**Kick-off: small quadcopter with prop guards**

Our customer is a brand that sells hobby toys online. It wants a small ready-to-fly quadcopter with prop guards for beginners of 14 and over. Most beginners hit a wall in the first week, and many of them then send the product back. The aircraft also has to come out of a parcel ready to fly.

Please design for:

- **Volume:** 100,000 a year.
- **Size:** at most 370 × 370 × 125 mm, fully assembled, to suit the parcel.
- **Mass:** at most 150 g ready to fly, without camera.
- **Payload:** an optional 10 g camera under the front of the body. It brings its own adhesive mount and needs a flat spot and free space below.
- **Flight:** 0.13 h (about 8 minutes) of hovering without the camera, on no more than 16 W.
- **Charging:** the brand's existing USB lead, 3.7 V nominal, with a BT2.0 connector. The customer takes the battery out by hand, without tools.
- **Control:** the brand's existing 2.4 GHz handset, with 80 m of range in the open.
- **Bumps:** flying into a flat wall at 1 m/s, from any side, must not bring the blades into contact with anything or leave a part bent.
- **Landings:** a level drop from 0.5 m onto a hard floor, camera fitted, without lasting damage.
- **Parcel:** the packing limits shocks to 50 g in any direction. The battery travels in place and must stay there.
- **Orientation:** the pilot must be able to tell front from rear at dusk.
- **Repairs:** the customer replaces propellers, guards and landing gear at home with small cross-head screwdrivers.
- **Environment:** indoors and on dry, calm days outside. It will be stored in damp garages.

Processes, suppliers and construction are open. Please come back with a layout and a candid list of weak spots.

**Design reasoning**

**What the brief means in newtons**

The pieces add up to about 130 g, over my own aim of 115 g, so I size the drives for 130 g. Each rotor then carries 0.13 × 9.81 / 4 = 0.32 N in hover, or 0.34 N with the camera.

A 1 m/s bump at 140 g holds ½ × 0.14 × 1² = 0.07 J. Corner first, one guard takes it all. A 0.5 m drop brings 0.14 × 9.81 × 0.5 = 0.69 J, shared by two skids. A 50 g parcel shock makes a 16.2 g battery push with 8 N.

**Propellers as large as the motors can turn**

I choose 130 mm propellers with their axes 116 mm from the centre. Neighbouring axes are 164 mm apart, which leaves 34 mm between the tips. Diagonal rotors share a sense of rotation.

Propellers of 160 mm would just fit the 370 mm limit and need a fifth less ideal power. At the same blade loading, though, torque grows with diameter, from an estimated 3.5 to 4.3 mN·m. That is nearly all the chosen drive gives continuously, before the camera is added.

Small propellers straight on the motors would save the gears. At half the diameter the ideal power doubles, and shaft power with it, from 1.7 to about 3.4 W. The motor's continuous 0.7 mN·m at 42,000 rpm is only 3.1 W.

**One gear stage in each pod**

The motor is a brushed 8 × 16 mm coreless type. Brushless motors would last longer, but each needs three leads and a three-phase driver instead of two leads and one transistor.

An 11-tooth pinion drives a 77-tooth wheel of module 0.3, a ratio of 7. At 90 % efficiency the drive gives 0.7 × 7 × 0.9 = 4.4 mN·m continuously and 6.9 at the controller's 1.8 A limit. Hover needs 3.5 at 4,700 rpm, or 3.8 with the camera. Top speed on a fresh cell needs about 5.8, so full throttle is for bursts only. Thrust at 3.7 V is estimated at 0.48 N per rotor, 1.5 times the weight.

The wheel is 23.5 mm across and fits a 27 mm pod. One acetal carrier holds the motor and both bronze bushes, so a single moulding sets the 13.23 mm centre distance. Acetal takes up little water, so a damp garage hardly moves it. The wheel is acetal too, and the pinion is nylon. The stainless shaft is 1.97 mm in 2 mm bushes whose middles are 18.7 mm apart. Lift pulls the wheel's hub against the lower bush. At rest the shaft stands on a pad in the pod's floor.

**A frame that is one piece from pod to pod**

The ABS lower shell carries everything: drives, battery, lights and skids. Separate arms would fit smaller moulds, but they add four joints where a bump bends the most.

The upper side is split 88 mm from the centre into an upper shell and four pod covers, so at that seam the lower shell works alone. A bump of 12 N acts about 28 mm above the neutral axis of a channel roughly 20 × 9 × 0.9 mm, with a section modulus near 37 mm³. That gives about 9 MPa, somewhat more with the rounded bottom, which is low for ABS. A black canopy covers the openings of the upper shell and is screwed from inside.

**Guards that give way before the blades are reached**

Each guard is an arc of 102° on three spokes. Its inner face stands 12 mm beyond the blade tip. Stopping 0.07 J in 12 mm with a linear spring peaks at 2 × 0.07 / 0.012 = 12 N.

Full rings would also cover the inner sides. At the same 5.8 mm² rim section they add about 7 g in all, most of a camera's worth, where no flat wall can reach. The arcs win, with a gap that I name below.

The spokes pass about 15 mm under the blade tips and then rise to the rim. A rib below makes each one a T. Guards, skids and propellers are polypropylene, which bends a long way before it cracks.

**Standing tall enough for a camera**

Two skid loops, 110 mm apart, hold the belly 63.5 mm above the floor. The legs splay and grow thicker toward the feet, so the whole loop flexes in a landing. Ribs in the lower shell lead each foot's moment into a screw well and the arm's side.

**A battery that comes out by hand and stays in by itself**

Hover takes about 4 × 1 A for the motors and 0.2 A for lights and logic: 4.2 A × 3.7 V = 15.5 W. Over 0.13 h that is 0.55 Ah, so I take a 600 mAh single cell of 46 × 25 × 8 mm.

It lies on two ribs of a hinged belly door. A sliding lid would come off as a loose part, easily lost outside. The door has moulded pins in front and a U-shaped spring latch behind. The tray above boxes in the cell, closes the hinge's cradles and carries the main board. The BT2.0 plug is joined outside the hatch, then stowed between the ribs with 1.2 mm to spare under the cell.

**Wires, lights and radio**

A pair of 28 AWG motor leads and a pair of 32 AWG light leads run inside each arm to plugs on the board. The battery leads are 22 AWG. All motors at their limit plus the lights draw 7.3 A, under the 8 A fuse and the 9 A plug.

Green lenses in front, orange-red ones behind and a nose light show the heading. The aerial is a 31 mm wire, a quarter wave at 2.4 GHz. Motors, cell, bushes, connectors, switch and screws are bought.

**Shapes that leave the mould**

At 100,000 a year every plastic piece is injection moulded. That asks for even walls, mostly 0.9 to 1.2 mm, draft, and bosses cored close to the skin. The latch's barb is formed through a window in its lip, so the door needs no slide. The skid is moulded on its side, with slides for its screw holes. The shaft is headed from wire, knurled, drilled and ground.

The lower shell is the hard one to fill: plastic runs some 120 mm from the belly to a pod's end through 0.9 mm.

**Building it and opening it again**

1. Lenses, light strips, nose light and door go into the lower shell, and the tray locks the door's pins.
2. The four drives, built on the bench, drop into the pods. Then come the main board and its plugs.
3. The upper shell with its canopy and the pod covers close the top, screwed from below.
4. Skids, guards, propellers and battery follow.

A propeller comes off with one screw. With it off, a guard takes two more. A skid takes two. A new motor also means opening the upper shell, because its plug is on the main board.

**Checked against the brief**

- **Volume:** not shown yet. The processes suit 100,000 a year, but mould cavities and assembly time have to be worked out. Filling of the lower shell is to be tested.
- **Size:** met, 330 × 330 × 110 mm over guards and propellers, against 370 × 370 × 125 mm.
- **Mass:** met by estimate, 130 g of 150 g. To be weighed.
- **Camera:** the space is there, but the flats ahead of the battery box and beside the door's hinge are only about 8 mm long from front to rear. Whether the mount holds there is to be tested. The brand has to give its length; a longer one needs a longer flat. With the camera's weight in front, the front rotors need about 3.9 mN·m to hover, under the continuous 4.4.
- **Flight time and power:** open. The 15.5 W of 16, with nine tenths of the cell used, rests on an estimated 1 A per motor. That is to be measured in hover with the changed guards and skids; if it's higher, weight must come off. With the camera it falls short of 8 minutes.
- **Charging and battery removal:** met without the camera: the door opens by hand and the cell's leads end in a BT2.0 plug. A camera mounted beside the hinge would block the door, so it has to sit ahead of the battery box. Even there, one hanging over 6 mm below the belly stops the door short of its 110°; the room left for the cell has to be worked out.
- **Range:** to be tested. The brand still has to give the handset's protocol, which the receiver must share.
- **Wall bump, blades clear:** at the limit at best. The guard is estimated to reach the blades at 10 to 12 N, against 12 N. That leaves no margin, so the change under the next point has to cure this too. To be tested.
- **Wall bump, nothing bent:** missed. The guard is estimated to take a set from about 5 N, roughly a 0.4 m/s bump on one guard. Before release the guard needs a soft buffer round its rim and probably a stronger plastic, and must then come through 1 m/s unbent in a test. The model doesn't have these changes yet: it still shows the present guards, without a buffer. The size limit leaves 20 mm for the buffer on each side, but hover's spare 0.5 W, 3 % of its power, carries only 2 % more weight, about 3 g for all four guards: anything above that must be saved elsewhere on the aircraft.
- **Drop from 0.5 m:** probably missed. The skids' 5.2 cm³ of polypropylene, bent evenly to a yield of 35 MPa at 1.4 GPa, store at most 0.6 J of the 0.69 J. They need a springier plastic, such as nylon, or more of it, and then a drop test with the camera. The added weight, over 1 g for nylon, comes out of the 3 g named for the guards.
- **Parcel shock:** the 8 N puts about 5 MPa into the tray's front wall and 12 MPa into the door's ribs. The latch is to be tested.
- **Front from rear at dusk:** to be tested.
- **Home repairs:** met, with small cross-head screws: one frees a propeller, three a guard, two a skid.
- **Damp storage:** to be tested. Shaft, bushes and wheel are chosen for it; the nylon pinion takes up some water.

Two more weak spots: a chair leg can pass through the 131 mm gap between neighbouring guards and meet the blades, and the motors' brushes wear. Closing the gap takes full rings, which the brand has yet to decide on; the brushes' life is to be measured before release.

design.py (build123d, millimetres) builds the pieces and their assembly, and ends with product, the parts list, where each made piece names the folder of its shop programs. Its other words: bodies: what moves as one, the first standing still; joins: how the copies of a body hold; joints: a tree, each at 0 in the pose drawn; after: joints that move first; holds_by: the pair that keeps a setting, or hand, or load; lifted: off the floor for this move; stops: copies that meet at the end of a range; couples: gears, screws, belts and cables; cables: drawn only; order: each copy with the way it comes from, and how far; show: about six seconds of the product at work; limbs: a latch, tab or flap that bends as part of its piece; yearly: how many are made in a year; spec: the ratings, loads, sizes and flows of such a product; aside: pushed off its place meanwhile; drives: what moves each axis; tools: tool points with their payload; balances: it walks, flies, swims or balances; tolerances: datums, sizes and fits that matter, by piece. Part 1 of 2:

FILE: design.py
"""Toy quadcopter, 330 mm over the guards, with four geared rotors. The nose points to +y."""
import math
from functools import cache

from build123d import *


# ---- Layout. The pieces' heights count from the plane on which the shells part.
PARTING = 82  # above the floor
ARM = 116  # centre to rotor axis
SEAM = 88  # centre to the seam between upper shell and pod cover
SEAM_GAP = 0.3
WALL = 0.9
DRAFT, LEAD_IN = 1.0, 0.3
CORNERS = ("front right", "front left", "rear left", "rear right")
BLADE_ANGLES = (141, 56, 141, 56)
SENSES = (-1, 1, -1, 1)  # 1 turns anticlockwise, seen from above

# ---- Plan of the right half, from the nose to the tail
NOSE = [(0, 47.2), (9, 46.2), (16, 43.7), (22, 41.6), (27, 43.2), (37.5, 51.5), (47, 60.6)]
WAIST = [(61.5, 47.6), (50, 35.2), (41, 23.6), (34.5, 12.5), (31.6, 0), (33.5, -10.5), (39, -20.3), (50, -35), (61.5, -47.6)]
TAIL = [(45, -58), (35.5, -49), (29, -45.6), (23.5, -44.7), (16.5, -46.8), (9, -49.3), (0, -50.2)]
POD_R = 13.5
POD_SIDE = [(SEAM - ARM, 10.1), (-20, 10.9), (-11, 12.4)]  # along the arm from the rotor axis, half width
CANOPY = [(0, 39.4), (8, 38), (15, 33.7), (20.4, 26.4), (23.7, 17.5), (25.2, 4.5), (24.2, -9.7), (21.2, -21.5), (18, -33.3), (16.6, -40.5), (16.1, -47), (13, -55), (0, -58)]
CANOPY_GAP, SEAT_WIDE, BRIDGE = 0.1, 2, 6  # the ledge that the canopy lies on

# ---- Upper skin: arms, fuselage and motor humps, rounded off toward the rim
ARM_HIGH, ARM_RISE = 7, 0.07  # at the seam, and its slope toward the body
DOME_HIGH, DOME_FALL = 23.5, 12.5
DOME_SIZE, DOME_FULL = (32, 46), (2.5, 3.6)  # half axes; how square it is in front and behind
HUMP_AT, HUMP_SIZE, HUMP_HIGH, HUMP_FALL = -10.5, (7.2, 7.0), 20, 13
SHOULDER, POD_SHOULDER = 13, 7  # width of the rounding at the rim
SINK = 0.5  # the skin starts so far under the parting
# Sections of the right half, each from the waist side to the far side: x, y, x, y
SECTIONS = [(74, 60, 60, 74), (66, 52, 51, 65), (58, 43.8, 42, 55.7), (50.5, 35.8, 32.5, 47.2), (44, 27.6, 22.5, 41.6), (39, 20.5, 12, 45.3), (35.5, 14.5, 0, 47.2),
            (33.2, 9.3, -12, 45.3), (32, 4.5, -20, 27), (31.6, 0, -22, 0), (32, -4.5, -20, -28), (33.2, -9.3, -12, -48.5), (35.5, -14.5, 0, -50.2),
            (39, -20.3, 12, -48.5), (44, -27.4, 23, -44.7), (50.5, -35.6, 33.5, -47.7), (58, -43.8, 43, -56), (66, -52, 51.3, -65), (74, -60, 60, -74)]

# ---- Pod cover
DECK, CAP = 5, 17.5  # heights of the guard's seat and of the motor cap
CAP_FACE = [(-7.3, DECK), (-8, 14), (-10, CAP)]  # the steep face toward the shaft
CAP_CHEEK = [(-7.3, 9, DECK), (-8, 4, 14), (-11.6, 6.2, CAP)]  # the facet on each side of it
VENT_AT, VENT_SIZE, VENT_TURN = (-16.3, 5.7), (3.2, 1.7), 20
CAP_HOLE_AT, CAP_HOLE = -15.8, 1.2

# ---- Lower shell
DEPTH = 9
FLOOR = WALL - DEPTH
BILGE, POD_BILGE = 6, 2.5  # width of the rounding at the bottom
BELLY = -18.5
BOX_WIDE, BOX_REAR, BOX_FRONT = 33.2, -41.2, 33.5
LEDGE = -4.4  # tray and light strips lie here
GUIDES_AT, LEAD_Y = (-28, -58), 3.5  # along the arm from the rotor axis, and across it
FLOOR_VENTS_AT = (24.5, 19)
TABS_AT = [(14, 44.5), (42, 55.5), (56, 41.5), (34, 11), (34, -11), (56, -41.5), (42, -55), (20, -45.5)]

# ---- Screws and their bosses
SHELL_SCREW, SKID_SCREW, SMALL_SCREW, GUARD_SCREW, PROP_SCREW = (1.7, 5), (1.7, 6), (1.4, 4), (1.4, 10), (1.2, 5)
SHELL_PILOT, SHELL_CLEAR, SHELL_BOSS = 1.35, 2.0, 3.6
SMALL_PILOT, SMALL_CLEAR, SMALL_BOSS = 1.1, 1.7, 3.1
WELL_BORE, WELL_OUT, WELL_SEAT, SPIGOT = 3.6, 5.6, -2, -0.8
ARM_SCREW_AT, COVER_SCREW_AT = -32.5, -23.5  # along the arm from the rotor axis
BODY_SCREW_AT = (24, 32)
CANOPY_SCREWS_AT, CANOPY_FOOT = (30, -35), 11

# ---- Drive: 8 x 16 coreless motor, one spur stage, two bushes
MODULE, PINION_TEETH, GEAR_TEETH, SHIFT = 0.3, 11, 77, 0.35
BACKLASH = 0.05  # all off the wheel's teeth, so that the pinion's keep their tips
RATIO = GEAR_TEETH / PINION_TEETH
CENTRES = MODULE * (PINION_TEETH + GEAR_TEETH) / 2 + 0.03
MOTOR_D, MOTOR_LONG, MOTOR_SHAFT, MOTOR_GRIP = 8, 16, 1, 0.2
PLATE = -3.5  # underside of the carrier
MOTOR_FACE = PLATE + WALL
SOCKET_TOP, TOWER_TOP, TOWER_D, RING_R = 3.5, 16.8, 6.2, 12.3
CARRIER_SCREW_AT = (-13.5, 7.5)
BUSH_BORE, BUSH_D, BUSH_LONG, BUSH_PROUD, BUSH_GRIP = 2, 4, 2, 0.2, 0.1
END_PLAY = 0.5
HUB_TOP = PLATE - BUSH_PROUD - END_PLAY
HUB_BOTTOM, GEAR_BOTTOM, GEAR_FACE = -6.7, -6.4, 2
HUB_D, HUB_GRIP, WEB_SINK = 5.2, 0.1, 0.55
PINION_BOTTOM, PINION_LONG, PINION_GRIP = -6.8, 3.5, 0.05
HUB_BAND, PINION_BAND = 0.035, 0.03  # plus or minus, on the bores of wheel and pinion
SHAFT_D, SHAFT_LONG, KNURL_D, SHAFT_HEAD = 1.97, 33, 2.1, (3.2, 0.7)
SHAFT_FOOT, KNURL_TOP = HUB_BOTTOM - SHAFT_HEAD[1], HUB_TOP - 0.2
FLAT_AT, FLAT_FROM = 0.6, 22.6  # from the axis, and the height of its shoulder: they clock and stop the propeller
CROSS_AT, CROSS_HOLE = 20.5, 1.25  # the propeller's screw passes through the shaft

# ---- Propeller
PROP_TOP = 28
BLADE_PLAN = [(3, -6.2), (12.5, -12.7), (65.4, -8), (63, 6.4), (8, 6.4)]  # trailing edge, tip, leading edge
BLADE_ROUND = 3
BLADE_CREST, BLADE_CAMBER, BLADE_THICK = 4.5, (0.026, 0.017), (1.4, 1.0)  # highest line; at the hub and the tip
BLADE_EDGE, BLADE_TIP = 0.6, 1  # the rounded edges, as thin as the mould fills, and the length over which the tip is rounded off
BLADE_STATIONS = [0, 2, 4, 6, 8, 10, 12, 14, 16, 19, 23, 28, 34, 40, 46, 51, 55, 58, 60, 61.2, 62.2, 63, 63.5, 63.8, 64]
STEM_D, RECESS_D, RECESS_DEEP = 5.4, 4.3, 3
STEM_FOOT = TOWER_TOP + BUSH_PROUD + 0.3  # clear of the bush

# ---- Guard: its arc is centred inboard of the rotor, near where the three spokes would meet
GUARD_AT, GUARD_R, GUARD_ARC = -7, 86, 102
RIM_WIDE, BALL_D = 3.8, 5.2
RIM_THICK, RIM_HIGH, SPOKE_THICK, COLLAR_THICK = 1.7, 22, 1.0, 6
SPOKES_AT, SPOKE_WIDE, SPOKE_ANGLE, SPOKE_FLARE = -9.5, 4, 44, 4
SPOKE_LEVEL = DECK + COLLAR_THICK - SPOKE_THICK / 2
SPOKE_RISE = [(20, SPOKE_LEVEL, 40), (76, 7, 16), (82, RIM_HIGH, 3)]  # corners of its middle: reach, height, radius
KEEL_THICK, KEEL_RISE = 1.1, [(20, DECK, 40), (79, 2.4, 19)]  # the rib under each spoke, and the corners of its lower edge
COLLAR_R, COLLAR_WALL = 7.1, 1.2
GUARD_SCREWS_AT = (7.2, -5)

# ---- Skid
RAIL_X, RAIL_SECTION = 55, (4.5, 2.4)
LEG_SECTION, FOOT_WIDE, HEEL, TOE = (6.6, 3.1), 5.6, 3.6, 8  # at the foot
FOOT_X, FOOT_Y, FOOT_SCREW_Y, FOOT_THICK, FOOT_BOSS, PEG_D = 32, 35.5, 28, 2.2, -5, 2.4
SKID_PATH = [(0, 5.2), (16, 4.1), (32, 1.6), (42, 1.22), (49.5, 2.9), (52.3, 9), (49.6, 22), (43.2, 44), (37.2, 63)]  # y, height over the floor

# ---- Battery, bay and door
CELL, CELL_GAP, DOOR_THICK, DOOR_RIB, TRAY_THICK = (25, 46, 8), 0.4, 1.0, (1.2, 4.4), 1.2
DOOR_TOP, TRAY_TOP = BELLY + DOOR_THICK, LEDGE + TRAY_THICK
CELL_Z = DOOR_TOP + DOOR_RIB[1]
HATCH_WIDE, HATCH_REAR, HATCH_FRONT, DOOR_GAP = 26.6, -38, 23.7, 0.3
HINGE_Y, HINGE_R, PIN_D, KNUCKLE_WIDE, PIN_LONG = 27.5, 2.6, 3.4, 16, 3.2
HINGE_Z, PIN_X = BELLY + HINGE_R, (KNUCKLE_WIDE + PIN_LONG) / 2 + DOOR_GAP
DOOR_SWING, KNUCKLE_POCKET = 110, (4.4, 2)
LATCH_WIDE, LATCH_THICK, LATCH_GAP, LATCH_TOP = 12, 1.8, 3.2, -4
LATCH_TAB, LATCH_LIP = 5, (2.6, 1.3)  # the tab stands so far proud, with a lip for a fingertip to lift the door by
LATCH_LEAN, LATCH_SWING = 4, 7  # the legs lean together, so that the U swings clear of the hatch's edge
LATCH_REAR, CATCH = HATCH_REAR + DOOR_GAP, BELLY + WALL + 0.05
BARB, BARB_WIDE, BARB_SLOPE = 0.9, 8, 15  # it reaches so far over the hatch's edge; its slope takes up the play, and locks by friction
DOOR_RIB_X = 10.6  # the cell lies on the door's two ribs; its plug and leads are stowed between them
TRAY_SCREW_AT, TRAY_RIB, TRAY_ENDS = (19, 11), (1.2, 3.4), (-29.2, 29.3)
SUPPLY_LEAD, SUPPLY_SLOTS_AT = 1.3, [(-5.4, -27.6), (-8, -27.6)]  # 22 AWG; the slots grip the pigtail's plus and minus
BATTERY_SOCKET, BATTERY_PITCH, BATTERY_SOCKET_AT = (6.2, 3.2, 7, 7), 3, (5.6, 4)  # BT2.0: wide, thick, long, and the grip of its plug
STOWED_Z = DOOR_TOP + BATTERY_SOCKET[1] / 2
SWITCH_X, SWITCH, SWITCH_TRAVEL, SWITCH_KNOB = -21.5, (3.7, 8.5, 3.5), 2, 8  # SS12D00G8
SWITCH_PITCH, SWITCH_PINS, SWITCH_HOLE = 2.54, 3.5, 1

# ---- Boards and lights
BOARD, BOARD_Z, BOARD_SCREW_AT = (38, 42, 0.8), 0, (16, 18)
BOARD_TOP = BOARD_Z + BOARD[2]
MOTOR_SOCKET_AT, LIGHT_SOCKET_AT, NOSE_SOCKET_AT = (15.6, 10.2), (9.3, 18), (0, 18)
MOTOR_SOCKET, LIGHT_SOCKET = (5.9, 4.5, 6, 2), (4.25, 3.2, 4.2, 1.5)  # JST PH, Molex PicoBlade
MOTOR_PINS, LIGHT_PINS = (2, -0.55, 0.75, 3.4), (1.25, 0.45, 0.5, 2.3)  # pitch, the body's offset, hole, length
BOARD_EAR = (-24, 11, 1)  # carries the switch: its end, width and corner radius
SUPPLY_PADS_AT, AERIAL_AT = (2.3, -18.3), (17.3, 0)
STRIP, STRIP_AT, STRIP_SCREW_AT, STRIP_PEG_AT = (31.5, 6, 0.8), -51.75, -61.5, -38.2
STRIP_PADS_AT, STRIP_PAD_PITCH, NOSE_PADS_AT = -65.6, 2.8, (3.9, -3)
LENS_AT, LENS = -49, (14, 5.4)
NOSE_BOARD, NOSE_BOARD_Y, LED_Z, LED_PITCH = (13, 9, 1.0), 40, -1.7, 2.54


# ---- Places
def arm(k):
    """The frame of arm k: origin on its rotor axis, x outward."""
    return Rot(0, 0, 45 + 90 * k) * Pos(ARM, 0)


def on_arm(k, x, y=0, z=0):
    return (arm(k) * Pos(x, y, z)).position


def both(x, y):
    return [(x, y), (x, -y)]


def four(x, y):
    """One place in each quarter, in the order of the arms."""
    return [(x, y), (-x, y), (-x, -y), (x, -y)]


def motor_sockets():
    return [Pos(x, y) * Rot(0, 0, -math.copysign(90, y)) for x, y in four(*MOTOR_SOCKET_AT)]


def light_sockets():
    return [Pos(x, y) * Rot(0, 0, 180 * (y > 0)) for x, y in [*four(*LIGHT_SOCKET_AT), NOSE_SOCKET_AT]]


def shell_screws():
    return [on_arm(k, ARM_SCREW_AT) for k in range(4)] + [Vector(p) for p in four(*BODY_SCREW_AT)]


def wells():
    return shell_screws() + [on_arm(k, COVER_SCREW_AT) for k in range(4)]


# ---- Drafted features
def post(d, z0, z1, draft=DRAFT):
    """A boss or pin, d across at z0, that narrows toward z1."""
    r0, r1 = d / 2, d / 2 - abs(z1 - z0) * math.tan(math.radians(draft))
    base = Plane((0, 0, z0), x_dir=(1, 0, 0), z_dir=(0, 0, z1 - z0))
    return Solid.make_cone(r0, r1, abs(z1 - z0), base) if draft else Solid.make_cylinder(r0, abs(z1 - z0), base)


def pad(x, y, z0, z1, draft=DRAFT, r=0):
    """A rib or pocket, x by y at z0 with corners of radius r, that narrows toward z1."""
    with BuildPart() as part:
        with BuildSketch(Plane.XY.offset(z0)):
            RectangleRounded(x, y, r) if r else Rectangle(x, y)
        extrude(amount=abs(z1 - z0), dir=(0, 0, math.copysign(1, z1 - z0)), taper=draft)
    return part.part


def rib(a, b, z0, z1):
    """A rib of one wall from place a to place b, at its thinnest at z0."""
    a, b = Vector(a), Vector(b)
    return Plane((a + b) / 2, x_dir=b - a, z_dir=(0, 0, 1)) * pad((b - a).length, WALL, z0, z1, -DRAFT)


def pilot(d, z0, z1):
    """The hole in which a screw forms its thread, from its mouth at z0."""
    return post(d + 0.04, z0, z1, 0.7)


def lead_in(d, z, way):
    """The chamfer at the mouth of a bore that runs up (1) or down (-1) from z."""
    return post(d + 2 * LEAD_IN, z, z + way * (LEAD_IN + 0.1), 45)


def put(shape, places, mode=Mode.ADD):
    """Adds or cuts a feature at each of the places."""
    add([shape.moved(p if isinstance(p, Location) else Location(p)) for p in places], mode=mode)


def cut(shape, places=((0, 0),)):
    put(shape, places, Mode.SUBTRACT)


# ---- Skin
def blend(a, b, reach):
    """The higher of two surfaces, with a fillet where they meet."""
    return max(a, b) + max(reach - abs(a - b), 0) ** 2 / (4 * reach)


def ease(v, a, b):
    t = min(max((v - a) / (b - a), 0), 1)
    return t * t * (3 - 2 * t)


def between(rows, steps):
    """More rows, on smooth curves through the given ones."""
    rows = [[2 * a - b for a, b in zip(*rows[:2])], *rows, [2 * b - a for a, b in zip(*rows[-2:])]]
    at = lambda a, b, c, d, t: b + t * (c - a + t * (2 * a - 5 * b + 4 * c - d + t * (3 * (b - c) + d - a))) / 2
    return [[at(*col, j / steps) for col in zip(*rows[k:k + 4])] for k in range(len(rows) - 3) for j in range(steps)] + [list(rows[-2])]


def curve(points, closed=False):
    return Edge.make_spline(points, periodic=closed, parameters=list(range(len(points) + closed)))


def pod_plan():
    end = [(POD_R * math.cos(math.radians(a)), POD_R * math.sin(math.radians(a))) for a in range(96, -97, -24)]
    return [*POD_SIDE, *end, *((x, -y) for x, y in POD_SIDE[::-1])]


def symmetric(right):
    return Edge.make_spline(right + [Vector(-p.X, p.Y) for p in right[-2:0:-1]], periodic=True)


@cache
def outline():
    """The rim of the shells, all round."""
    return symmetric([*map(Vector, NOSE), *(on_arm(0, *p) for p in pod_plan()), *map(Vector, WAIST), *(on_arm(3, *p) for p in pod_plan()), *map(Vector, TAIL)])


def stations(edge, count):
    """Even places round a clockwise outline, each with its inward direction."""
    return [(edge @ (k / count), (edge % (k / count)).cross(Vector(0, 0, 1))) for k in range(count)]


def along_arm(p):
    return (abs(p.X) + abs(p.Y)) / math.sqrt(2) - ARM


def skin_height(p, from_rim):
    """Height of the upper skin over a place in plan."""
    n = DOME_FULL[p.Y < 0]
    out = (abs(p.X / DOME_SIZE[0]) ** n + abs(p.Y / DOME_SIZE[1]) ** n) ** (1 / n)
    crown = blend(ARM_HIGH + ARM_RISE * blend(SEAM - p.length, 0, 6), DOME_HIGH - DOME_FALL * out ** 2.2, 3)
    q = math.hypot((along_arm(p) - HUMP_AT) / HUMP_SIZE[0], (abs(p.X) - abs(p.Y)) / math.sqrt(2) / HUMP_SIZE[1])
    crown = blend(crown, HUMP_HIGH + HUMP_FALL * (1 - q if q > 1 else (1 - q * q) / 2), 5)
    t = min(from_rim / (SHOULDER + (POD_SHOULDER - SHOULDER) * ease(along_arm(p), SEAM - ARM, HUMP_AT)), 1)
    return crown * (math.sqrt(t * (2 - t) + 0.05 ** 2) - 0.05) / 0.95 - SINK


def skin_point(p):
    return Vector(p.X, p.Y, skin_height(p, outline().distance_to(p)))


def arch(a, b, count=26):
    """Points of the skin from a to b, closer together at the shoulders."""
    return [skin_point(a + (b - a) * (0.425 * (1 - math.cos(math.pi * j / count)) + 0.15 * j / count)) for j in range(count + 1)]


def to_skin(shape, place, depth):
    """A boss or rib that stands at that place and ends depth under the skin."""
    p = skin_point(Vector(place))
    along = lambda step: skin_point(Vector(place) + step) - skin_point(Vector(place) - step)
    normal = along(Vector(1.5, 0)).cross(along(Vector(0, 1.5))).normalized()
    return shape.moved(Pos(p.X, p.Y)).split(Plane(p - normal * depth, z_dir=normal), Keep.BOTTOM)


def under(net, depth):
    """The net of points that lies under a net of the skin; depth is a size, or gives one for each place."""
    rows = []
    for i, row in enumerate(net):
        before, after, new = net[max(i - 1, 0)], net[min(i + 1, len(net) - 1)], []
        for j, p in enumerate(row):
            near = [(row[j + way] - p).normalized() * way for way in (-1, 1) if 0 <= j + way < len(row)]
            normal = sum(near, Vector()).cross(after[j] - before[j]).normalized()
            new.append(p - normal * math.copysign(1, normal.Z) * (depth(p) if callable(depth) else depth))
        rows.append(new)
    return rows


def vault(net, outer, inner=None):
    """A wall between two depths under a net of arches, or all that lies under the first."""
    wires = []
    for i, rows in enumerate(zip(*(under(net, depth) for depth in (outer, inner) if depth is not None))):
        if i in (0, len(net) - 1):
            side = (net[i][-1] - net[i][0]).cross(Vector(0, 0, 1)).normalized()
            rows = [[p - side * (p - rows[0][0]).dot(side) for p in row] for row in rows]
        back = rows[0]
        face = rows[1] if inner else [Vector(p.X, p.Y, -5) for p in (back[0], back[-1])]
        wires.append(Wire([curve(back), Edge.make_line(back[-1], face[-1]), curve(face[::-1]), Edge.make_line(face[0], back[0])]))
    return Solid.make_loft(wires)


@cache
def body_net():
    on_rim = lambda p: outline().closest_points(p)[0] if p.X > -14 else p
    return [arch(on_rim(Vector(row[:2])), on_rim(Vector(row[2:]))) for row in between(SECTIONS, 3)]


@cache
def canopy_outline():
    return symmetric([Vector(p) for p in CANOPY])


@cache
def canopy_face():
    return Face(Wire([canopy_outline()]))


def shell_wall(p):
    """The upper shell thickens toward the canopy, where it carries the ledge."""
    return WALL + (0.5 + CANOPY_GAP) * ease(canopy_face().distance_to(Vector(p.X, p.Y)), 5.5, 1)


@cache
def canopy_net():
    ends = lambda x: sorted((Vector(v) for v in outline().find_intersection_points(Axis((x, 0, 0), (0, 1, 0)))), key=lambda p: p.Y)
    return [arch(ends(x)[0], ends(x)[-1], 36) for x in range(-27, 28, 2)]


def canopy_plan(grow, lean=0.0):
    """An upright prism on the canopy's outline, grown by grow at the parting and by lean more at the top."""
    places = stations(canopy_outline(), 48)
    ring = lambda more, z: Wire([curve([p - way * more + Vector(0, 0, z) for p, way in places], True)])
    return Solid.make_loft([ring(grow, -3), ring(grow + lean, 30)], ruled=True)


@cache
def pod_net():
    """Arches across the pod, in the frame of its arm."""
    xs = [SEAM - ARM - 4.5 + 1.5 * k for k in range(22)] + [POD_R * math.sin(math.radians(a)) for a in range(3, 88, 7)]
    half = lambda x: min((Vector(p) - on_arm(0, x)).length for p in outline().find_intersection_points(Axis(on_arm(0, x), (-1, 1, 0))))
    return [[(arm(0).inverse() * Pos(p)).position for p in arch(on_arm(0, x, -half(x)), on_arm(0, x, half(x)), 22)] for x in xs]


def bilge(p, depth):
    """The lower shell's side under a place on its rim, depth inside it: pairs of inset and height."""
    pod = ease(along_arm(p), -32, -12)
    wide, pairs = BILGE + (POD_BILGE - BILGE) * pod - depth, []
    for angle in (0, 14, 28, 42, 55, 67, 77, 85):
        sine = math.sin(math.radians(angle))
        z = (depth - DEPTH) * sine / math.sin(math.radians(85))
        pairs.append((depth - 0.03 * z + wide * (1 - math.sqrt(1 - sine ** (2 + 6 * pod))), z))
    return pairs


@cache
def hull(depth):
    """The lower shell's right half, depth under its outside: round-bilged along the arms, square round the gears."""
    places = stations(outline(), 220)
    sides = [[p + way * inset + Vector(0, 0, z) for inset, z in bilge(p, depth)] for p, way in places[-2:] + places[:113]]
    behind = lambda p: (-15 - 5 * depth, p.Y, p.Z)
    return Solid.make_loft([Wire([curve(ring), *Wire.make_polygon([ring[-1], behind(ring[-1]), behind(ring[0]), ring[0]], close=False).edges()]) for ring in zip(*sides)])


@cache
def battery_box(depth):
    with BuildPart() as box:
        put(pad(BOX_WIDE - 2 * depth, BOX_FRONT - BOX_REAR - 2 * depth, FLOOR - WALL / 2 + depth, BELLY + depth, 1.5, 4 - depth), [(0, (BOX_FRONT + BOX_REAR) / 2)])
        fillet(box.edges().group_by(Axis.Z)[0], 1.5 - depth)
    return box.part


def right_side():
    """What lies right of the middle and inboard of the seams."""
    reach = (SEAM - SEAM_GAP / 2) * math.sqrt(2)
    with BuildPart() as side:
        with BuildSketch():
            RegularPolygon(reach, 4)
        extrude(amount=40, taper=DRAFT)
        split(bisect_by=Plane.YZ)
    return side.part


def pod_limits(depth, past):
    """The pod cover's outline from the side, depth inside it and reaching past the seam: cap, steep face with its cheeks, and deck."""
    seam = SEAM - ARM + SEAM_GAP / 2 - past
    (x0, z0), (x1, z1), (x2, z2) = CAP_FACE
    with BuildPart() as limits:
        with BuildSketch(Plane.XZ):
            Polygon((seam, 0), (20, 0), (20, z0 - depth), (x0 - 0.93 * depth, z0 - depth), (x1 - 0.98 * depth, z1 - 0.3 * depth), (x2 - 0.6 * depth, z2 - depth),
                    (seam + (z2 - depth) * math.tan(math.radians(DRAFT)), z2 - depth), align=None)
        extrude(amount=20, both=True)
        for way in (1, -1):
            a, b, c = (Vector(x, way * y, z) for x, y, z in CAP_CHEEK)
            cheek = Plane(a, z_dir=(c - a).cross(b - a) * way).offset(-depth)
            add(pad(60, 40, DECK - depth, CAP + 1, 0).split(cheek), mode=Mode.SUBTRACT)
    return limits.part


def joined(half):
    """A right half with its mirror image."""
    faces = [f for f in half.faces() if f.geom_type != GeomType.PLANE or abs(f.center().X) > 1e-3]
    return Solid(Shell(faces + [f.mirror(Plane.YZ) for f in faces]))


# ---- Shells and covers
def canopy_opening(grow=0.0):
    """Two windows under the canopy, with a bridge between them."""
    front, rear = CANOPY_SCREWS_AT[0] - 4.5, CANOPY_SCREWS_AT[1] + 4.5
    with BuildPart() as opening:
        add(canopy_plan(grow - SEAT_WIDE))
        put(pad(60, front - rear + 2 * grow, -2, 29, 0), [(0, (front + rear) / 2)], Mode.INTERSECT)
        cut(pad(70, BRIDGE - 2 * grow, -3, 30, 0))
    return opening.part


@cache
def make_upper_shell():
    screws = [p for p in shell_screws() if p.X > 0]
    cups = [(0, y) for y in CANOPY_SCREWS_AT]
    with BuildPart() as ledge:
        add(vault(body_net()[6:-6], WALL + CANOPY_GAP, 2 * (WALL + CANOPY_GAP)))
        add(right_side(), mode=Mode.INTERSECT)
        add(canopy_plan(0.8, 0.6), mode=Mode.INTERSECT)
        add(canopy_opening(), mode=Mode.SUBTRACT)
    with BuildPart() as holes:
        for p in screws:
            put(pilot(SHELL_PILOT, SPIGOT, skin_point(p).Z - 1.5 * WALL), [p])
        put(post(SMALL_BOSS + 0.3, CANOPY_FOOT, 30, -DRAFT), cups)
        put(post(SMALL_CLEAR, 0, CANOPY_FOOT, 0), cups)
    with BuildPart() as half:
        add(vault(body_net(), 0, shell_wall))
        add(right_side(), mode=Mode.INTERSECT)
        add(canopy_plan(CANOPY_GAP, 0.3), mode=Mode.SUBTRACT)
        add(ledge.part)
        # Screw bosses, cups for the canopy's bosses, and ribs over the nose light and the light strips
        add([*(to_skin(post(SHELL_BOSS, SPIGOT, 25, -DRAFT), p, WALL / 2) for p in screws),
             *(to_skin(post(WELL_OUT, CANOPY_FOOT - WALL, 30, -DRAFT), p, 1.6 * WALL).split(Plane.YZ) for p in cups),
             to_skin(pad(WALL, 2, LED_Z + NOSE_BOARD[1] / 2 + 0.4, 20, -0.7), (4, NOSE_BOARD_Y + 1.4), 0.8 * WALL),
             *(to_skin(pad(WALL, 2, LEDGE + STRIP[2] + 0.3, 15, -0.7).rotate(Axis.Z, 45 + 90 * k), on_arm(k, LENS_AT + LENS[0] / 2), WALL / 2) for k in (0, 3))])
        add(holes.part, mode=Mode.SUBTRACT)
    with BuildPart() as shell:
        add(joined(half.part))
    return shell.part


def canopy_boss(p):
    """Cored up to the wall."""
    with BuildPart() as boss:
        add(post(SMALL_BOSS, CANOPY_FOOT, 30, -0.5).rotate(Axis.Z, 40))
        cut(pilot(SMALL_PILOT, CANOPY_FOOT, skin_point(p).Z - 1.6 * WALL))
    return to_skin(boss.part, p, WALL / 2)


@cache
def make_canopy():
    with BuildPart() as canopy:
        add(canopy_plan(0).split(Plane.XY))
        add(vault(canopy_net(), 0, WALL), mode=Mode.INTERSECT)
        add([canopy_boss(Vector(0, y)) for y in CANOPY_SCREWS_AT])
    return canopy.part


@cache
def make_pod_cover():
    with BuildPart() as room:
        add(vault(pod_net()[:-1], WALL))
        add(pod_limits(WALL, 2), mode=Mode.INTERSECT)
        cut(post(SHELL_BOSS, SPIGOT, CAP, -0.5), [(COVER_SCREW_AT, 0)])
        cut(pad(6, 0.9, MOTOR_FACE + MOTOR_LONG + 0.4, CAP, -DRAFT), [(-11.3, 0)])  # keeps the motor down
    with BuildPart() as cover:
        add(vault(pod_net(), 0))
        add(pod_limits(0, 0), mode=Mode.INTERSECT)
        add(room.part, mode=Mode.SUBTRACT)
        put(post(SHELL_BOSS, SPIGOT, 0, -0.5), [(COVER_SCREW_AT, 0)])
        cut(pilot(SHELL_PILOT, SPIGOT, skin_point(on_arm(0, COVER_SCREW_AT)).Z - 2 * WALL), [(COVER_SCREW_AT, 0)])
        cut(post(TOWER_D + 0.2, 0, CAP, 0))
        cut(post(SMALL_CLEAR, 0, DECK + 1, 0), [(x, 0) for x in GUARD_SCREWS_AT])
        cut(post(CAP_HOLE, CAP - 3, CAP, 0), [(CAP_HOLE_AT, 0)])
        with BuildSketch(Plane.XY.offset(2)):
            for way in (1, -1):
                with Locations((VENT_AT[0], way * VENT_AT[1])):
                    SlotOverall(*VENT_SIZE, rotation=way * VENT_TURN)
        extrude(amount=CAP, mode=Mode.SUBTRACT)
    return cover.part


def led_notch():
    with BuildPart() as notch:
        with BuildSketch(Plane.XZ.offset(-44)):
            with Locations((0, LED_Z + 3)):
                SlotOverall(9.3, 3.3, rotation=90)
        extrude(amount=-6)
    return notch.part


def rim_tab(near):
    """A rib inside the lower shell's wall, which stands up into the upper shell and locates it."""
    p = outline().closest_points(near)[0]
    inward = outline().tangent_at(p).cross(Vector(0, 0, 1))
    side = bilge(p, WALL / 2)[:5]
    with BuildPart() as tab:
        with BuildSketch(Plane(p, x_dir=inward, z_dir=inward.cross(Vector(0, 0, 1)))):
            Polygon(*side, (side[-1][0] - 0.2, 1.2), (1.9, 1.2), (1.4, 0), align=None)
        extrude(amount=1, both=True)
        put(pad(20, WALL, 1.3, -DEPTH, -0.7), [Plane(p, x_dir=inward, z_dir=(0, 0, 1)).location], Mode.INTERSECT)
    return tab.part


def foot_ribs():
    """They lead the moment of a landing from each foot of the skid into a screw well and the arm's side."""
    with BuildPart() as ribs:
        for well, peg, screw in zip(both(*BODY_SCREW_AT), both(FOOT_X, FOOT_Y), both(FOOT_X, FOOT_SCREW_Y)):
            add([rib(a, b, FOOT_BOSS - 0.1, FLOOR - 0.2) for a, b in ((well, peg), (well, screw), (peg, screw), *((p, (RAIL_X, 0.95 * p[1])) for p in (peg, screw)))])
        add(hull(WALL / 2), mode=Mode.INTERSECT)
    return ribs.part


@cache
def make_lower_shell():
    """Carries the drives, lights, battery and skids."""
    arms, right_wells = [arm(0), arm(3)], [p for p in wells() if p.X > 0]
    low_screws = [a * Pos(STRIP_SCREW_AT, 0) for a in arms] + both(*TRAY_SCREW_AT)
    carrier_screws = [a * Pos(p) for a in arms for p in both(*CARRIER_SCREW_AT)]
    strip_pegs = [a * Pos(STRIP_PEG_AT, 0) for a in arms]
    nose_y, cradle = NOSE_BOARD_Y + NOSE_BOARD[2] / 2, [(PIN_X, HINGE_Y)]
    with BuildPart() as bosses:
        add([rim_tab(Vector(p)) for p in TABS_AT])
        put(post(WELL_OUT, 0, FLOOR - 0.3, -DRAFT), right_wells)
        put(post(SMALL_BOSS, PLATE, FLOOR - 0.3, -DRAFT), carrier_screws)
        put(post(SMALL_BOSS, LEDGE, FLOOR, -DRAFT), low_screws)
        put(post(2.2, SHAFT_FOOT, FLOOR - 0.3, -10), arms)  # the rotor's shaft stands here at rest, and while its propeller is pushed on
        put(post(2.4, LEDGE, FLOOR, -DRAFT), strip_pegs)
        put(post(1.4, LEDGE, LEDGE + 1.2, 3), strip_pegs)
        put(post(1.2, 0, FLOOR - 0.2, -DRAFT), [a * Pos(p) for a in arms for x in GUIDES_AT for p in both(x, LEAD_Y + 1.1)])  # keep the motor's leads off the rim
        put(post(SHELL_BOSS, FOOT_BOSS, FLOOR, -DRAFT), both(FOOT_X, FOOT_SCREW_Y))
        put(post(PEG_D + 2.1, FOOT_BOSS, FLOOR, -DRAFT), both(FOOT_X, FOOT_Y))
        add(foot_ribs())
        put(pad(2.8, 3.2, LED_Z + 1.5, FLOOR - 0.2, -0.7), [(NOSE_BOARD[0] / 2 - 0.2, nose_y)])
        put(pad(PIN_LONG - 0.4, PIN_D + 2.4, BELLY + WALL, HINGE_Z + 2), cradle)
        put(pad(7.4, 1.9, BELLY + WALL - 0.2, HINGE_Z + 1.2), [(PIN_X + 2.3, HINGE_Y - PIN_D / 2 - 1)])  # ties the cradle to the bay's wall
    with BuildPart() as openings:
        put(post(WELL_BORE, WELL_SEAT, -DEPTH - 1, -DRAFT), right_wells)
        put(post(SHELL_CLEAR, WELL_SEAT, SPIGOT, 0), right_wells)
        put(post(SHELL_BOSS + 0.35, SPIGOT, 1, -3), right_wells)
        put(pilot(SMALL_PILOT, LEDGE, FLOOR - 0.1), low_screws)
        put(pilot(SMALL_PILOT, PLATE, FLOOR + 0.3), carrier_screws)
        put(pilot(SHELL_PILOT, FOOT_BOSS, -DEPTH - 1), both(FOOT_X, FOOT_SCREW_Y))
        put(post(PEG_D + 0.2, -DEPTH - 1, 0, -0.7), both(FOOT_X, FOOT_Y))
        with BuildSketch(Plane.XY.offset(-DEPTH - 1)):  # lens windows, and vents under the gears and beside the board
            with Locations(*arms):
                with Locations((LENS_AT, 0)):
                    SlotOverall(LENS[0] + 0.4, LENS[1] + 0.4)
                with PolarLocations(6.5, 8):
                    SlotOverall(5.5, 1.8)
            with Locations(*both(*FLOOR_VENTS_AT)), GridLocations(0, 3.5, 1, 3):
                SlotOverall(7, 2)
        extrude(amount=2 * WALL + 0.2)
        put(pad(NOSE_BOARD[0] + 0.5, NOSE_BOARD[2] + 0.3, LED_Z - NOSE_BOARD[1] / 2, 2, -0.7), [(0, nose_y)])
        put(pad(PIN_LONG + 1, PIN_D + 0.25, BELLY + WALL, HINGE_Z + 3, -DRAFT), cradle)
        with BuildSketch(Plane.XY.offset(BELLY - 1)):  # hatch; its front edge stops the door
            with Locations((0, (HATCH_FRONT + HATCH_REAR) / 2)):
                RectangleRounded(HATCH_WIDE, HATCH_FRONT - HATCH_REAR, 1)
            Rectangle(KNUCKLE_WIDE + 2 * DOOR_GAP, HINGE_Y + HINGE_R * math.tan(math.radians(DOOR_SWING / 2)), align=(Align.CENTER, Align.MIN))
        extrude(amount=2 * WALL + 0.2)
        add(led_notch())
    with BuildPart() as half:
        add(hull(0).split(Plane.YZ))
        add(battery_box(0))
        add(hull(WALL) + battery_box(WALL), mode=Mode.SUBTRACT)
        add(bosses.part)
        add(openings.part, mode=Mode.SUBTRACT)
        split(bisect_by=Plane.YZ)
    with BuildPart() as shell:
        add(joined(half.part))
        cut(pad(2.3, SWITCH_TRAVEL + 2.5, -DEPTH - 1, FLOOR + 1, 0), [(SWITCH_X, 0)])
    return shell.part


def across_latch(section):
    """A section in y and z, drawn out to the latch's width, which narrows toward its top."""
    with BuildPart() as part:
        with BuildSketch(Plane.YZ):
            add(section)
        extrude(amount=LATCH_WIDE, both=True)
        put(pad(LATCH_WIDE, 20, DOOR_TOP, LATCH_TOP + 1) + pad(LATCH_WIDE, 20, DOOR_TOP, BELLY - LATCH_TAB, 0.6), [(0, LATCH_REAR)], Mode.INTERSECT)
    return part.part


def latch_arch(depth):
    """The outline of the latch's U, so far inside its outer face."""
    front = LATCH_REAR + 2 * LATCH_THICK + LATCH_GAP
    with BuildSketch() as arch:
        with Locations(((LATCH_REAR + front) / 2, DOOR_TOP)):
            Trapezoid(front - LATCH_REAR - 2 * depth, LATCH_TOP - DOOR_TOP - depth, 90 - LATCH_LEAN, align=(Align.CENTER, Align.MIN))
        fillet(arch.vertices().group_by(Axis.Y)[-1], LATCH_THICK + 0.6 - depth)
    return arch.sketch


def latch_window():
    """The window in the lip, through which the mould forms the barb's underside."""
    return Pos(0, (LATCH_REAR + HATCH_REAR - BARB) / 2) * pad(BARB_WIDE, BARB + DOOR_GAP, CATCH, BELLY - LATCH_TAB - 1, -1.2)


def latch():
    tip, rise = HATCH_REAR - BARB, CATCH + BARB * math.tan(math.radians(BARB_SLOPE))
    foot, (lip, lip_thick) = BELLY - LATCH_TAB, LATCH_LIP
    with BuildSketch() as section:
        add(latch_arch(0))
        add(latch_arch(LATCH_THICK), mode=Mode.SUBTRACT)
        Polygon((LATCH_REAR, DOOR_TOP), (LATCH_REAR, CATCH), (LATCH_REAR - 0.1, foot + lip_thick), (LATCH_REAR - lip, foot + lip_thick), (LATCH_REAR - lip, foot),
                (LATCH_REAR + LATCH_THICK - 0.2, foot), (LATCH_REAR + LATCH_THICK, DOOR_TOP), align=None)
    with BuildPart() as spring:
        add(across_latch(section.sketch))
        cut(latch_window())
        with BuildSketch(Plane.YZ):
            Polygon((tip, rise), (HATCH_REAR, CATCH), (LATCH_REAR + 0.5, CATCH), (LATCH_REAR + 0.5, CATCH + 3.5), (tip, rise + 0.4), align=None)
        extrude(amount=BARB_WIDE / 2, both=True)
    return spring.part


def door_rib():
    """The right one: it swings out from the knuckle to the door's edge, and runs out behind the cell."""
    end, knee = LATCH_REAR + 0.7, (DOOR_RIB_X, HATCH_FRONT - 7)
    with BuildPart() as bent:
        with BuildSketch(Plane.XY.offset(DOOR_TOP)):
            with BuildLine():
                FilletPolyline((KNUCKLE_WIDE / 2 - 1.2, HINGE_Y - 1.9), (KNUCKLE_WIDE / 2 - 1.2, HATCH_FRONT - 1.5), knee, (DOOR_RIB_X, end), radius=3)
                offset(amount=DOOR_RIB[0] / 2, kind=Kind.INTERSECTION)
            make_face()
        extrude(amount=DOOR_RIB[1], taper=DRAFT)
        split(bisect_by=Plane((0, end, DOOR_TOP + 0.8), z_dir=(0, -0.3, 1)), keep=Keep.BOTTOM)
    return bent.part


@cache
def make_door():
    """Vented and ribbed, with hinge pins in front and a U-shaped spring latch behind. The cell lies on the ribs."""
    front = HATCH_FRONT - 0.8
    with BuildPart() as door:
        with BuildSketch(Plane.XY.offset(BELLY)):
            with Locations((0, (front + LATCH_REAR) / 2)):
                RectangleRounded(HATCH_WIDE - 2 * DOOR_GAP, front - LATCH_REAR, 1)
            with Locations((0, HINGE_Y / 2)):
                Rectangle(KNUCKLE_WIDE, HINGE_Y)
            with Locations((0, LATCH_REAR)):
                RectangleRounded(LATCH_WIDE + 2.4, 2 * (LATCH_THICK + LATCH_GAP), 0.8, mode=Mode.SUBTRACT)
            with Locations((0, -4)), GridLocations(DOOR_RIB_X - 1, 4.5, 2, 8):
                SlotOverall(7, 2.4, mode=Mode.SUBTRACT)
        extrude(amount=DOOR_THICK)
        with BuildSketch(Plane.YZ):
            with Locations((HINGE_Y, HINGE_Z)):
                Circle(HINGE_R)
                Rectangle(HINGE_R, HINGE_R, align=Align.MAX)
        extrude(amount=KNUCKLE_WIDE / 2, both=True)
        with BuildSketch(Plane.YZ):
            with Locations((HINGE_Y, HINGE_Z)):
                Circle(PIN_D / 2)
        extrude(amount=KNUCKLE_WIDE / 2 + PIN_LONG, both=True)
        chamfer([e for e in door.edges().filter_by(GeomType.CIRCLE) if abs(e.radius - PIN_D / 2) < 0.01 and abs(e.center().X) > KNUCKLE_WIDE / 2 + 1], LEAD_IN)
        cut(pad(*KNUCKLE_POCKET, DOOR_TOP + 0.3, HINGE_Z + HINGE_R, -3), [(x, HINGE_Y) for x in (-KNUCKLE_POCKET[0] / 2 - 0.9, KNUCKLE_POCKET[0] / 2 + 0.9)])
        gusset = Pos(0, HINGE_Y - 8) * pad(DOOR_RIB[0], 13, DOOR_TOP, HINGE_Z + HINGE_R - 0.2)
        add([door_rib(), door_rib().mirror(Plane.YZ), gusset.split(Plane((0, HINGE_Y - 7.5, CELL_Z - 0.5), z_dir=(0, -0.45, 1)), Keep.BOTTOM), latch()])
    return door.part


@cache
def make_tray():
    """Roof of the battery bay: it boxes the cell in, stops the door, shuts the hinge's cradles, grips the pigtail and carries the board."""
    (thick, deep), (rear, front) = TRAY_RIB, TRAY_ENDS
    side, end = CELL[0] / 2 + CELL_GAP + thick / 2, CELL[1] / 2 + CELL_GAP + thick / 2
    with BuildPart() as tray:
        with BuildSketch(Plane.XY.offset(LEDGE)):
            with Locations((0, (front + rear) / 2)):
                RectangleRounded(2 * side + thick + 0.4, front - rear, 2)
            with Locations(*both(0, BOARD_SCREW_AT[1])):
                SlotCenterToCenter(2 * BOARD_SCREW_AT[0], 4.4)
            with Locations(*both(0, TRAY_SCREW_AT[1])):
                SlotCenterToCenter(2 * TRAY_SCREW_AT[0], 4.4)
            with Locations(*both(0, CELL[1] / 4 + 0.25)):
                RectangleRounded(CELL[0] - 3, CELL[1] / 2 - 2.5, 2, mode=Mode.SUBTRACT)
            with Locations(*((x, y - 2) for x, y in SUPPLY_SLOTS_AT)):
                SlotCenterToCenter(4, SUPPLY_LEAD - 0.1, rotation=90, mode=Mode.SUBTRACT)
            with Locations(*four(*TRAY_SCREW_AT)):
                Circle(SMALL_CLEAR / 2, mode=Mode.SUBTRACT)
        extrude(amount=TRAY_THICK)
        put(post(SMALL_BOSS + 0.2, TRAY_TOP, BOARD_Z), four(*BOARD_SCREW_AT))
        cut(post(SMALL_PILOT, LEDGE, BOARD_Z, 0), four(*BOARD_SCREW_AT))
        put(pad(thick, 2 * end + thick, LEDGE, LEDGE - deep, 0.6), [(-side, 0), (side, 0)])
        put(pad(2 * side, thick, LEDGE, LEDGE - deep, 0.6), [(0, -end)])
        put(pad(2 * side, thick, LEDGE, CELL_Z + 0.8, 0.6), [(0, end)])  # takes the cell's whole end in a crash
        put(pad(4.6, thick, LEDGE, CELL_Z, 0.6), [(x * (side - 1.7), -end) for x in (1, -1)])  # the door's ribs stop on these
        put(pad(thick, 4, LEDGE, CELL_Z + 0.8, 0.6), [(x, y - math.copysign(2 - thick / 2, y)) for x, y in four(side, end)])
        put(pad(2, 2.6, LEDGE, HINGE_Z + PIN_D / 2 + DOOR_GAP, 0.6), [(x, HINGE_Y) for x in (PIN_X, -PIN_X)])
    return tray.part


@cache
def make_lens():
    """Lies in the arm's window, under the light strip."""
    with BuildPart() as lens:
        with BuildSketch(Plane.XY.offset(FLOOR)):
            SlotOverall(*LENS)
        extrude(amount=-1.9)
        fillet(lens.edges().group_by(Axis.Z)[0], 0.9)
        with BuildSketch(Plane.XY.offset(FLOOR)):
            SlotOverall(LENS[0] + 2, LENS[1] + 1.8)
        extrude(amount=1.1)
        with BuildSketch(Plane.XY.offset(FLOOR - 0.8)):
            SlotOverall(LENS[0] - 2.4, LENS[1] - 2.4)
        extrude(amount=2, taper=-3, mode=Mode.SUBTRACT)
        put(post(1.6, FLOOR + 1.1, LEDGE - 0.2, 2), [(x * (LENS[0] / 2), 0) for x in (1, -1)])
    return lens.part


# ---- Drive
@cache
def make_carrier():
    """Holds the motor and the rotor's bushes at the gears' distance; of acetal like the wheel, so that damp and heat leave the mesh alone."""
    top, motor = PLATE + WALL, (-CENTRES, 0)
    with BuildPart() as lip:  # centres the carrier in the pod, clear of the gear, and the pod cover on the carrier
        with BuildSketch(Plane.XZ):
            Polygon((RING_R - 1, top), (RING_R, top), (RING_R - 0.2, 0.7), (RING_R - 0.9, 0.7), align=None)
        revolve(axis=Axis.Z, revolution_arc=20)
    with BuildPart() as carrier:
        with BuildSketch(Plane.XY.offset(PLATE)):
            Circle(RING_R)
            Circle(RING_R - 1.2, mode=Mode.SUBTRACT)
            Circle(TOWER_D / 2 + 0.6)
            Rectangle(2 * RING_R - 1, 3.8)
            Rectangle(2.2, 2 * RING_R - 1)
            with Locations((CARRIER_SCREW_AT[0], 0)):
                SlotCenterToCenter(2 * CARRIER_SCREW_AT[1], 4.4, rotation=90)
            with Locations(*both(-10.6, CARRIER_SCREW_AT[1] - 0.8)):
                Rectangle(4, 3.4)
            with Locations(motor):
                Circle(MOTOR_D / 2 + 1.2)
                Circle(2.4, mode=Mode.SUBTRACT)
            with Locations(*both(*CARRIER_SCREW_AT)):
                Circle(SMALL_CLEAR / 2, mode=Mode.SUBTRACT)
        extrude(amount=WALL)
        put(lip.part, [Rot(0, 0, angle - 10) for angle in (-90, 0, 90)])
        add(post(TOWER_D, top, TOWER_TOP, 0.6))
        put(post(MOTOR_D + 1.9, top, SOCKET_TOP), [motor])
        put(post(SMALL_BOSS + 0.2, top, DECK - WALL), [(x, 0) for x in GUARD_SCREWS_AT])
        put(pad(GUARD_SCREWS_AT[0] - GUARD_SCREWS_AT[1], 1.5, top, SOCKET_TOP), [(sum(GUARD_SCREWS_AT) / 2, 0)])
        put(pad(CENTRES + GUARD_SCREWS_AT[1], 1.3, top, SOCKET_TOP - 0.5), [((GUARD_SCREWS_AT[1] - CENTRES) / 2, 0)])
        cut(post(SMALL_PILOT, -1, DECK, 0), [(x, 0) for x in GUARD_SCREWS_AT])
        cut(post(MOTOR_D + 0.2, top, SOCKET_TOP, 0), [motor])
        put(post(0.9, top, SOCKET_TOP, 0), [Pos(motor) * Rot(0, 0, 30 + 60 * k) * Pos((MOTOR_D - MOTOR_GRIP + 0.9) / 2, 0) for k in range(6)])  # crush ribs
        cut(post(MOTOR_D + 0.3, SOCKET_TOP, SOCKET_TOP - 0.8, 25), [motor])
        seat, middle = BUSH_LONG - BUSH_PROUD, (PLATE + TOWER_TOP) / 2
        for end, way in ((PLATE, 1), (TOWER_TOP, -1)):
            cut(post(BUSH_D - BUSH_GRIP, end, end + way * seat, 0))
            cut(post(BUSH_D + 0.15, end, end + way * 0.3, 25))
            cut(post(BUSH_D - 0.6, end, middle, 0.6))
    return carrier.part


def teeth(count, shift, thinner=0):
    """Involute teeth of 20 degrees, the first on +x."""
    pitch = MODULE * count / 2
    base, tip, root = pitch * math.cos(math.radians(20)), pitch + MODULE * (1 + shift), pitch - MODULE * (1.25 - shift)
    involute = lambda r: math.tan(a := math.acos(min(base / r, 1))) - a
    thick = MODULE * (math.pi / 2 + 2 * shift * math.tan(math.radians(20))) - thinner
    half = lambda r: thick / (2 * pitch) + involute(pitch) - involute(r)
    at = lambda r, a: Vector(r * math.cos(a), r * math.sin(a))
    radii = [max(base, root) + (tip - max(base, root)) * t for t in (0, 0.2, 0.55, 1)]
    edges = []
    for k in range(count):
        a, step = 2 * math.pi * k / count, 2 * math.pi / count
        for way in (-1, 1):
            edges.append(Edge.make_spline([at(r, a + way * half(r)) for r in radii]))
            if root < base:
                edges.append(Edge.make_line(at(root, a + way * half(root)), at(base, a + way * half(base))))
        edges.append(Edge.make_line(at(tip, a - half(tip)), at(tip, a + half(tip))))
        edges.append(Edge.make_line(at(root, a + half(root)), at(root, a + step - half(root))))
    return Face(Wire(edges))


@cache
def make_main_gear():
    """Under lift the top of its hub runs on the lower bush."""
    top = GEAR_BOTTOM + GEAR_FACE
    with BuildPart() as gear:
        with BuildSketch(Plane.XY.offset(GEAR_BOTTOM)):
            add(teeth(GEAR_TEETH, -SHIFT, BACKLASH))
        extrude(amount=GEAR_FACE)
        cut(post(20, top, top - WEB_SINK, 10))
        cut(post(20, GEAR_BOTTOM, GEAR_BOTTOM + WEB_SINK, 10))
        add(post(HUB_D, HUB_BOTTOM, HUB_TOP, 0))
        with PolarLocations(6.3, 5):
            Hole(3)
        Hole((KNURL_D - HUB_GRIP) / 2)
        cut(lead_in(KNURL_D - HUB_GRIP, HUB_BOTTOM, 1))
    return gear.part


@cache
def make_pinion():
    with BuildPart() as pinion:
        with BuildSketch(Plane.XY.offset(PINION_BOTTOM)):
            add(teeth(PINION_TEETH, SHIFT))
            Circle((MOTOR_SHAFT - PINION_GRIP) / 2, mode=Mode.SUBTRACT)
        extrude(amount=PINION_LONG)
        cut(lead_in(MOTOR_SHAFT - PINION_GRIP, PINION_BOTTOM + PINION_LONG, -1))
    return pinion.part


@cache
def make_shaft():
    """Its head carries the gear, which sits on a knurl; a flat at its top drives the propeller."""
    with BuildPart() as shaft:
        add(post(SHAFT_HEAD[0], SHAFT_FOOT, HUB_BOTTOM, 0))
        add(post(KNURL_D, HUB_BOTTOM, KNURL_TOP, 0))
        add(post(SHAFT_D, HUB_BOTTOM, SHAFT_FOOT + SHAFT_LONG, 0))
        chamfer(shaft.edges().group_by(Axis.Z)[-1] + shaft.edges().group_by(Axis.Z)[0], 0.2)
        with BuildSketch(Plane.XZ):
            with Locations((0, CROSS_AT)):
                Circle(CROSS_HOLE / 2)
        extrude(amount=2, both=True, mode=Mode.SUBTRACT)
        cut(pad(SHAFT_D, 2, FLAT_FROM, PROP_TOP, 0), [(0, -FLAT_AT - 1)])
    return shaft.part


def from_hub(sizes, x):
    """Of two sizes, the first holds at the hub and the second toward the tip."""
    return sizes[1] + (sizes[0] - sizes[1]) / (1 + (x / 15) ** 2)


def blade_middle(x, y):
    """The cambered surface midway between the blade's back and its face."""
    return Vector(x, y, PROP_TOP - 0.45 * from_hub(BLADE_THICK, x) - from_hub(BLADE_CAMBER, x) * (y - BLADE_CREST * math.tanh(x / 11)) ** 2)

def aerofoil(plan, x, count=14):
    """The section at x: a round nose, thickest at 40 % of the chord, and a thin, rounded trailing edge. Outboard it lies parallel to the tip."""
    tip, span = Vector(BLADE_PLAN[3]) - Vector(BLADE_PLAN[2]), BLADE_STATIONS[-1]
    a, b = sorted(map(Vector, plan.intersect(Axis((x, 0, 0), (tip.X / tip.Y * (x / span) ** 2, 1, 0)))), key=lambda p: p.Y)
    lean = math.tanh(x / 6)  # 1 where the leading edge lies toward +y
    fade = math.sqrt(1 - 0.85 * max(1 - (span - abs(x)) / BLADE_TIP, 0) ** 2)
    points = []
    for k in range(2 * count):
        turn = math.pi * (k / count - 0.5)
        u = (1 + math.cos(turn)) / 2
        belly = abs(math.sin(turn)) * (0.97 + 0.25 * lean * math.cos(turn))
        thick = BLADE_EDGE * math.sqrt(1 - math.cos(turn) ** 24) + (from_hub(BLADE_THICK, x) - BLADE_EDGE) * belly
        p = a + (b - a) * u
        points.append(blade_middle(p.X, p.Y) + Vector(0, 0, math.copysign(fade * thick / 2, math.sin(turn))))
    points, joints = points * 2, [4, count - 4, count + 4, 2 * count - 4, 2 * count + 4]  # between the two edges, the back and the face
    return Wire([curve(points[i:j + 1]) for i, j in zip(joints, joints[1:])])


def cross_pin():
    """The hole for the propeller's screw, and the seat of its head."""
    seat = PROP_SCREW[1] / 2 - 0.2
    with BuildPart() as pin:
        with BuildSketch(Plane.XZ):
            with Locations((0, CROSS_AT)):
                Circle(0.8 * PROP_SCREW[0] / 2)
        extrude(amount=3.3, both=True)
        with BuildSketch(Plane.XZ.offset(seat)):
            with Locations((0, CROSS_AT)):
                Circle(1.3)
        extrude(amount=20)
    return pin.part


@cache
def make_propeller_ccw():
    with BuildSketch() as plan:
        Polygon(*BLADE_PLAN, *((-x, -y) for x, y in BLADE_PLAN), align=None)
        fillet(plan.vertices(), BLADE_ROUND)
    with BuildPart() as propeller:
        add(Solid.make_loft([aerofoil(plan.wire(), x) for x in [*(-x for x in BLADE_STATIONS[:0:-1]), *BLADE_STATIONS]]))
        add(post(STEM_D, STEM_FOOT, PROP_TOP - 0.9, -3))
        cut(post(RECESS_D - 0.2, PROP_TOP - RECESS_DEEP, PROP_TOP + 1, -2))
        cut(post(BUSH_BORE, 0, PROP_TOP, 0) - Pos(0, -FLAT_AT - 1.03) * pad(BUSH_BORE, 2, FLAT_FROM, PROP_TOP, 0))  # with the shaft's flat
        cut(lead_in(BUSH_BORE, STEM_FOOT, 1))
        cut(cross_pin())
    return propeller.part


@cache
def make_propeller_cw():
    with BuildPart() as propeller:
        add(make_propeller_ccw())
        mirror(about=Plane.YZ, mode=Mode.REPLACE)
    return propeller.part


# ---- Guard and skid
def rising(start, corners, *ends):
    """A line of reach and height through rounded corners, from the guard's centre outward."""
    line = Wire.make_polygon([(0, start), *(corner[:2] for corner in corners), *ends], close=False)
    for reach, high, radius in corners:
        line = line.fillet_2d(radius, line.vertices().sort_by_distance((reach, high))[:1])
    return line


def spoke_line():
    """The spokes' middle."""
    return rising(SPOKE_LEVEL, SPOKE_RISE, (GUARD_R, RIM_HIGH))


def keels():
    """The ribs that make each spoke a T, so that it holds the rim off the blades in a bump."""
    edge = rising(DECK, KEEL_RISE, (GUARD_R - 1, RIM_HIGH - 2), (GUARD_R, RIM_HIGH))
    low, high = KEEL_THICK / 2, KEEL_THICK / 2 + RIM_HIGH * math.tan(math.radians(0.6))
    with BuildPart() as ribs:
        for k in (-1, 0, 1):
            with BuildSketch(Plane(Pos(SPOKES_AT, 0) * Rot(0, 0, k * SPOKE_ANGLE) * Plane.YZ.offset(5).location)):
                Polygon((-low, 0), (low, 0), (high, RIM_HIGH + 0.5), (-high, RIM_HIGH + 0.5), align=None)
            extrude(amount=GUARD_R)
        with BuildSketch(Plane((GUARD_AT, 0, 0), x_dir=(-1, 0, 0), z_dir=(0, 1, 0))):
            add(Face(Wire([*spoke_line().edges(), *edge.edges(), Edge.make_line((0, DECK), (0, SPOKE_LEVEL))])))
        revolve(axis=Axis((GUARD_AT, 0, 0), (0, 0, 1)), mode=Mode.INTERSECT)
    return ribs.part


@cache
def make_guard():
    centre, inner = Axis((GUARD_AT, 0, 0), (0, 0, 1)), GUARD_R - RIM_WIDE / 2 + 0.6
    under_plate = DECK + COLLAR_THICK - COLLAR_WALL
    ends = [Vector(GUARD_R, 0, RIM_HIGH).rotate(Axis.Z, a) + Vector(GUARD_AT, 0) for a in (GUARD_ARC / 2, -GUARD_ARC / 2)]
    with BuildPart() as guard:
        with BuildSketch() as plan:
            with Locations((SPOKES_AT, 0)):
                with PolarLocations(4.5, 3, -SPOKE_ANGLE, 2 * SPOKE_ANGLE, endpoint=True):
                    SlotOverall(100, SPOKE_WIDE, align=(Align.MIN, Align.CENTER))
            with Locations((GUARD_AT, 0)):
                Circle(inner + 0.3, mode=Mode.INTERSECT)
                SlotArc(Edge.make_circle(inner + 0.5, start_angle=0.5 - GUARD_ARC / 2, end_angle=GUARD_ARC / 2 - 0.5), 1)
            fillet([v for v in plan.vertices() if v.X > 30 and abs(math.hypot(v.X - GUARD_AT, v.Y) - inner) < 0.01 and abs(v.Y) < ends[0].Y - 3], SPOKE_FLARE)
            Circle(COLLAR_R)
        extrude(amount=RIM_HIGH + 3)
        with BuildSketch(Plane((GUARD_AT, 0, 0), x_dir=(-1, 0, 0), z_dir=(0, 1, 0))):
            add([Face(spoke_line().offset_2d(SPOKE_THICK / 2, side=side)) for side in (Side.LEFT, Side.RIGHT)])
        revolve(axis=centre, mode=Mode.INTERSECT)
        with BuildSketch(Plane(ends[1], x_dir=Vector(1, 0, 0).rotate(Axis.Z, -GUARD_ARC / 2), z_dir=Vector(0, 1, 0).rotate(Axis.Z, -GUARD_ARC / 2))):
            SlotOverall(RIM_WIDE, RIM_THICK)
        revolve(axis=centre, revolution_arc=GUARD_ARC)
        with Locations(*ends):
            Sphere(BALL_D / 2)
        # The collar is a cup that stands on the deck, with a boss for each screw
        add([keels(), post(2 * COLLAR_R - 0.1, SPOKE_LEVEL, DECK, 2)])
        cut(post(2 * (COLLAR_R - COLLAR_WALL), DECK, under_plate, 2))
        put(post(SPOKE_WIDE - 0.1, SPOKE_LEVEL, DECK, 2), [(x, 0) for x in GUARD_SCREWS_AT])
        cut(post(TOWER_D + 0.1, CAP, under_plate, 0))
        cut(post(TOWER_D + 0.1, under_plate, DECK - 1, -4))
        cut(post(SMALL_CLEAR, 0, CAP, 0), [(x, 0) for x in GUARD_SCREWS_AT])
    return guard.part


def skid_x(z):
    """The legs splay from the feet out to the rail."""
    t = (z + DEPTH + 7) / (DEPTH + 7 - PARTING + 12)
    return FOOT_X + (RAIL_X - FOOT_X) * (1 - blend(1 - blend(t, 0, 0.09), 0, 0.09))


def skid_oval(z):
    """The section grows from the rail to the foot."""
    share = min(max((z + PARTING - 10) / (PARTING - 10 - DEPTH), 0), 1)
    wide, high = ((rail + (leg - rail) * share) / 2 for rail, leg in zip(RAIL_SECTION, LEG_SECTION))
    return Wire([Edge.make_spline([(way * wide, 0), (0, way * high), (-way * wide, 0)], [(0, 2 * way * high), (0, -2 * way * high)], parameters=[0, 0.85, 1.7], scale=False) for way in (1, -1)])
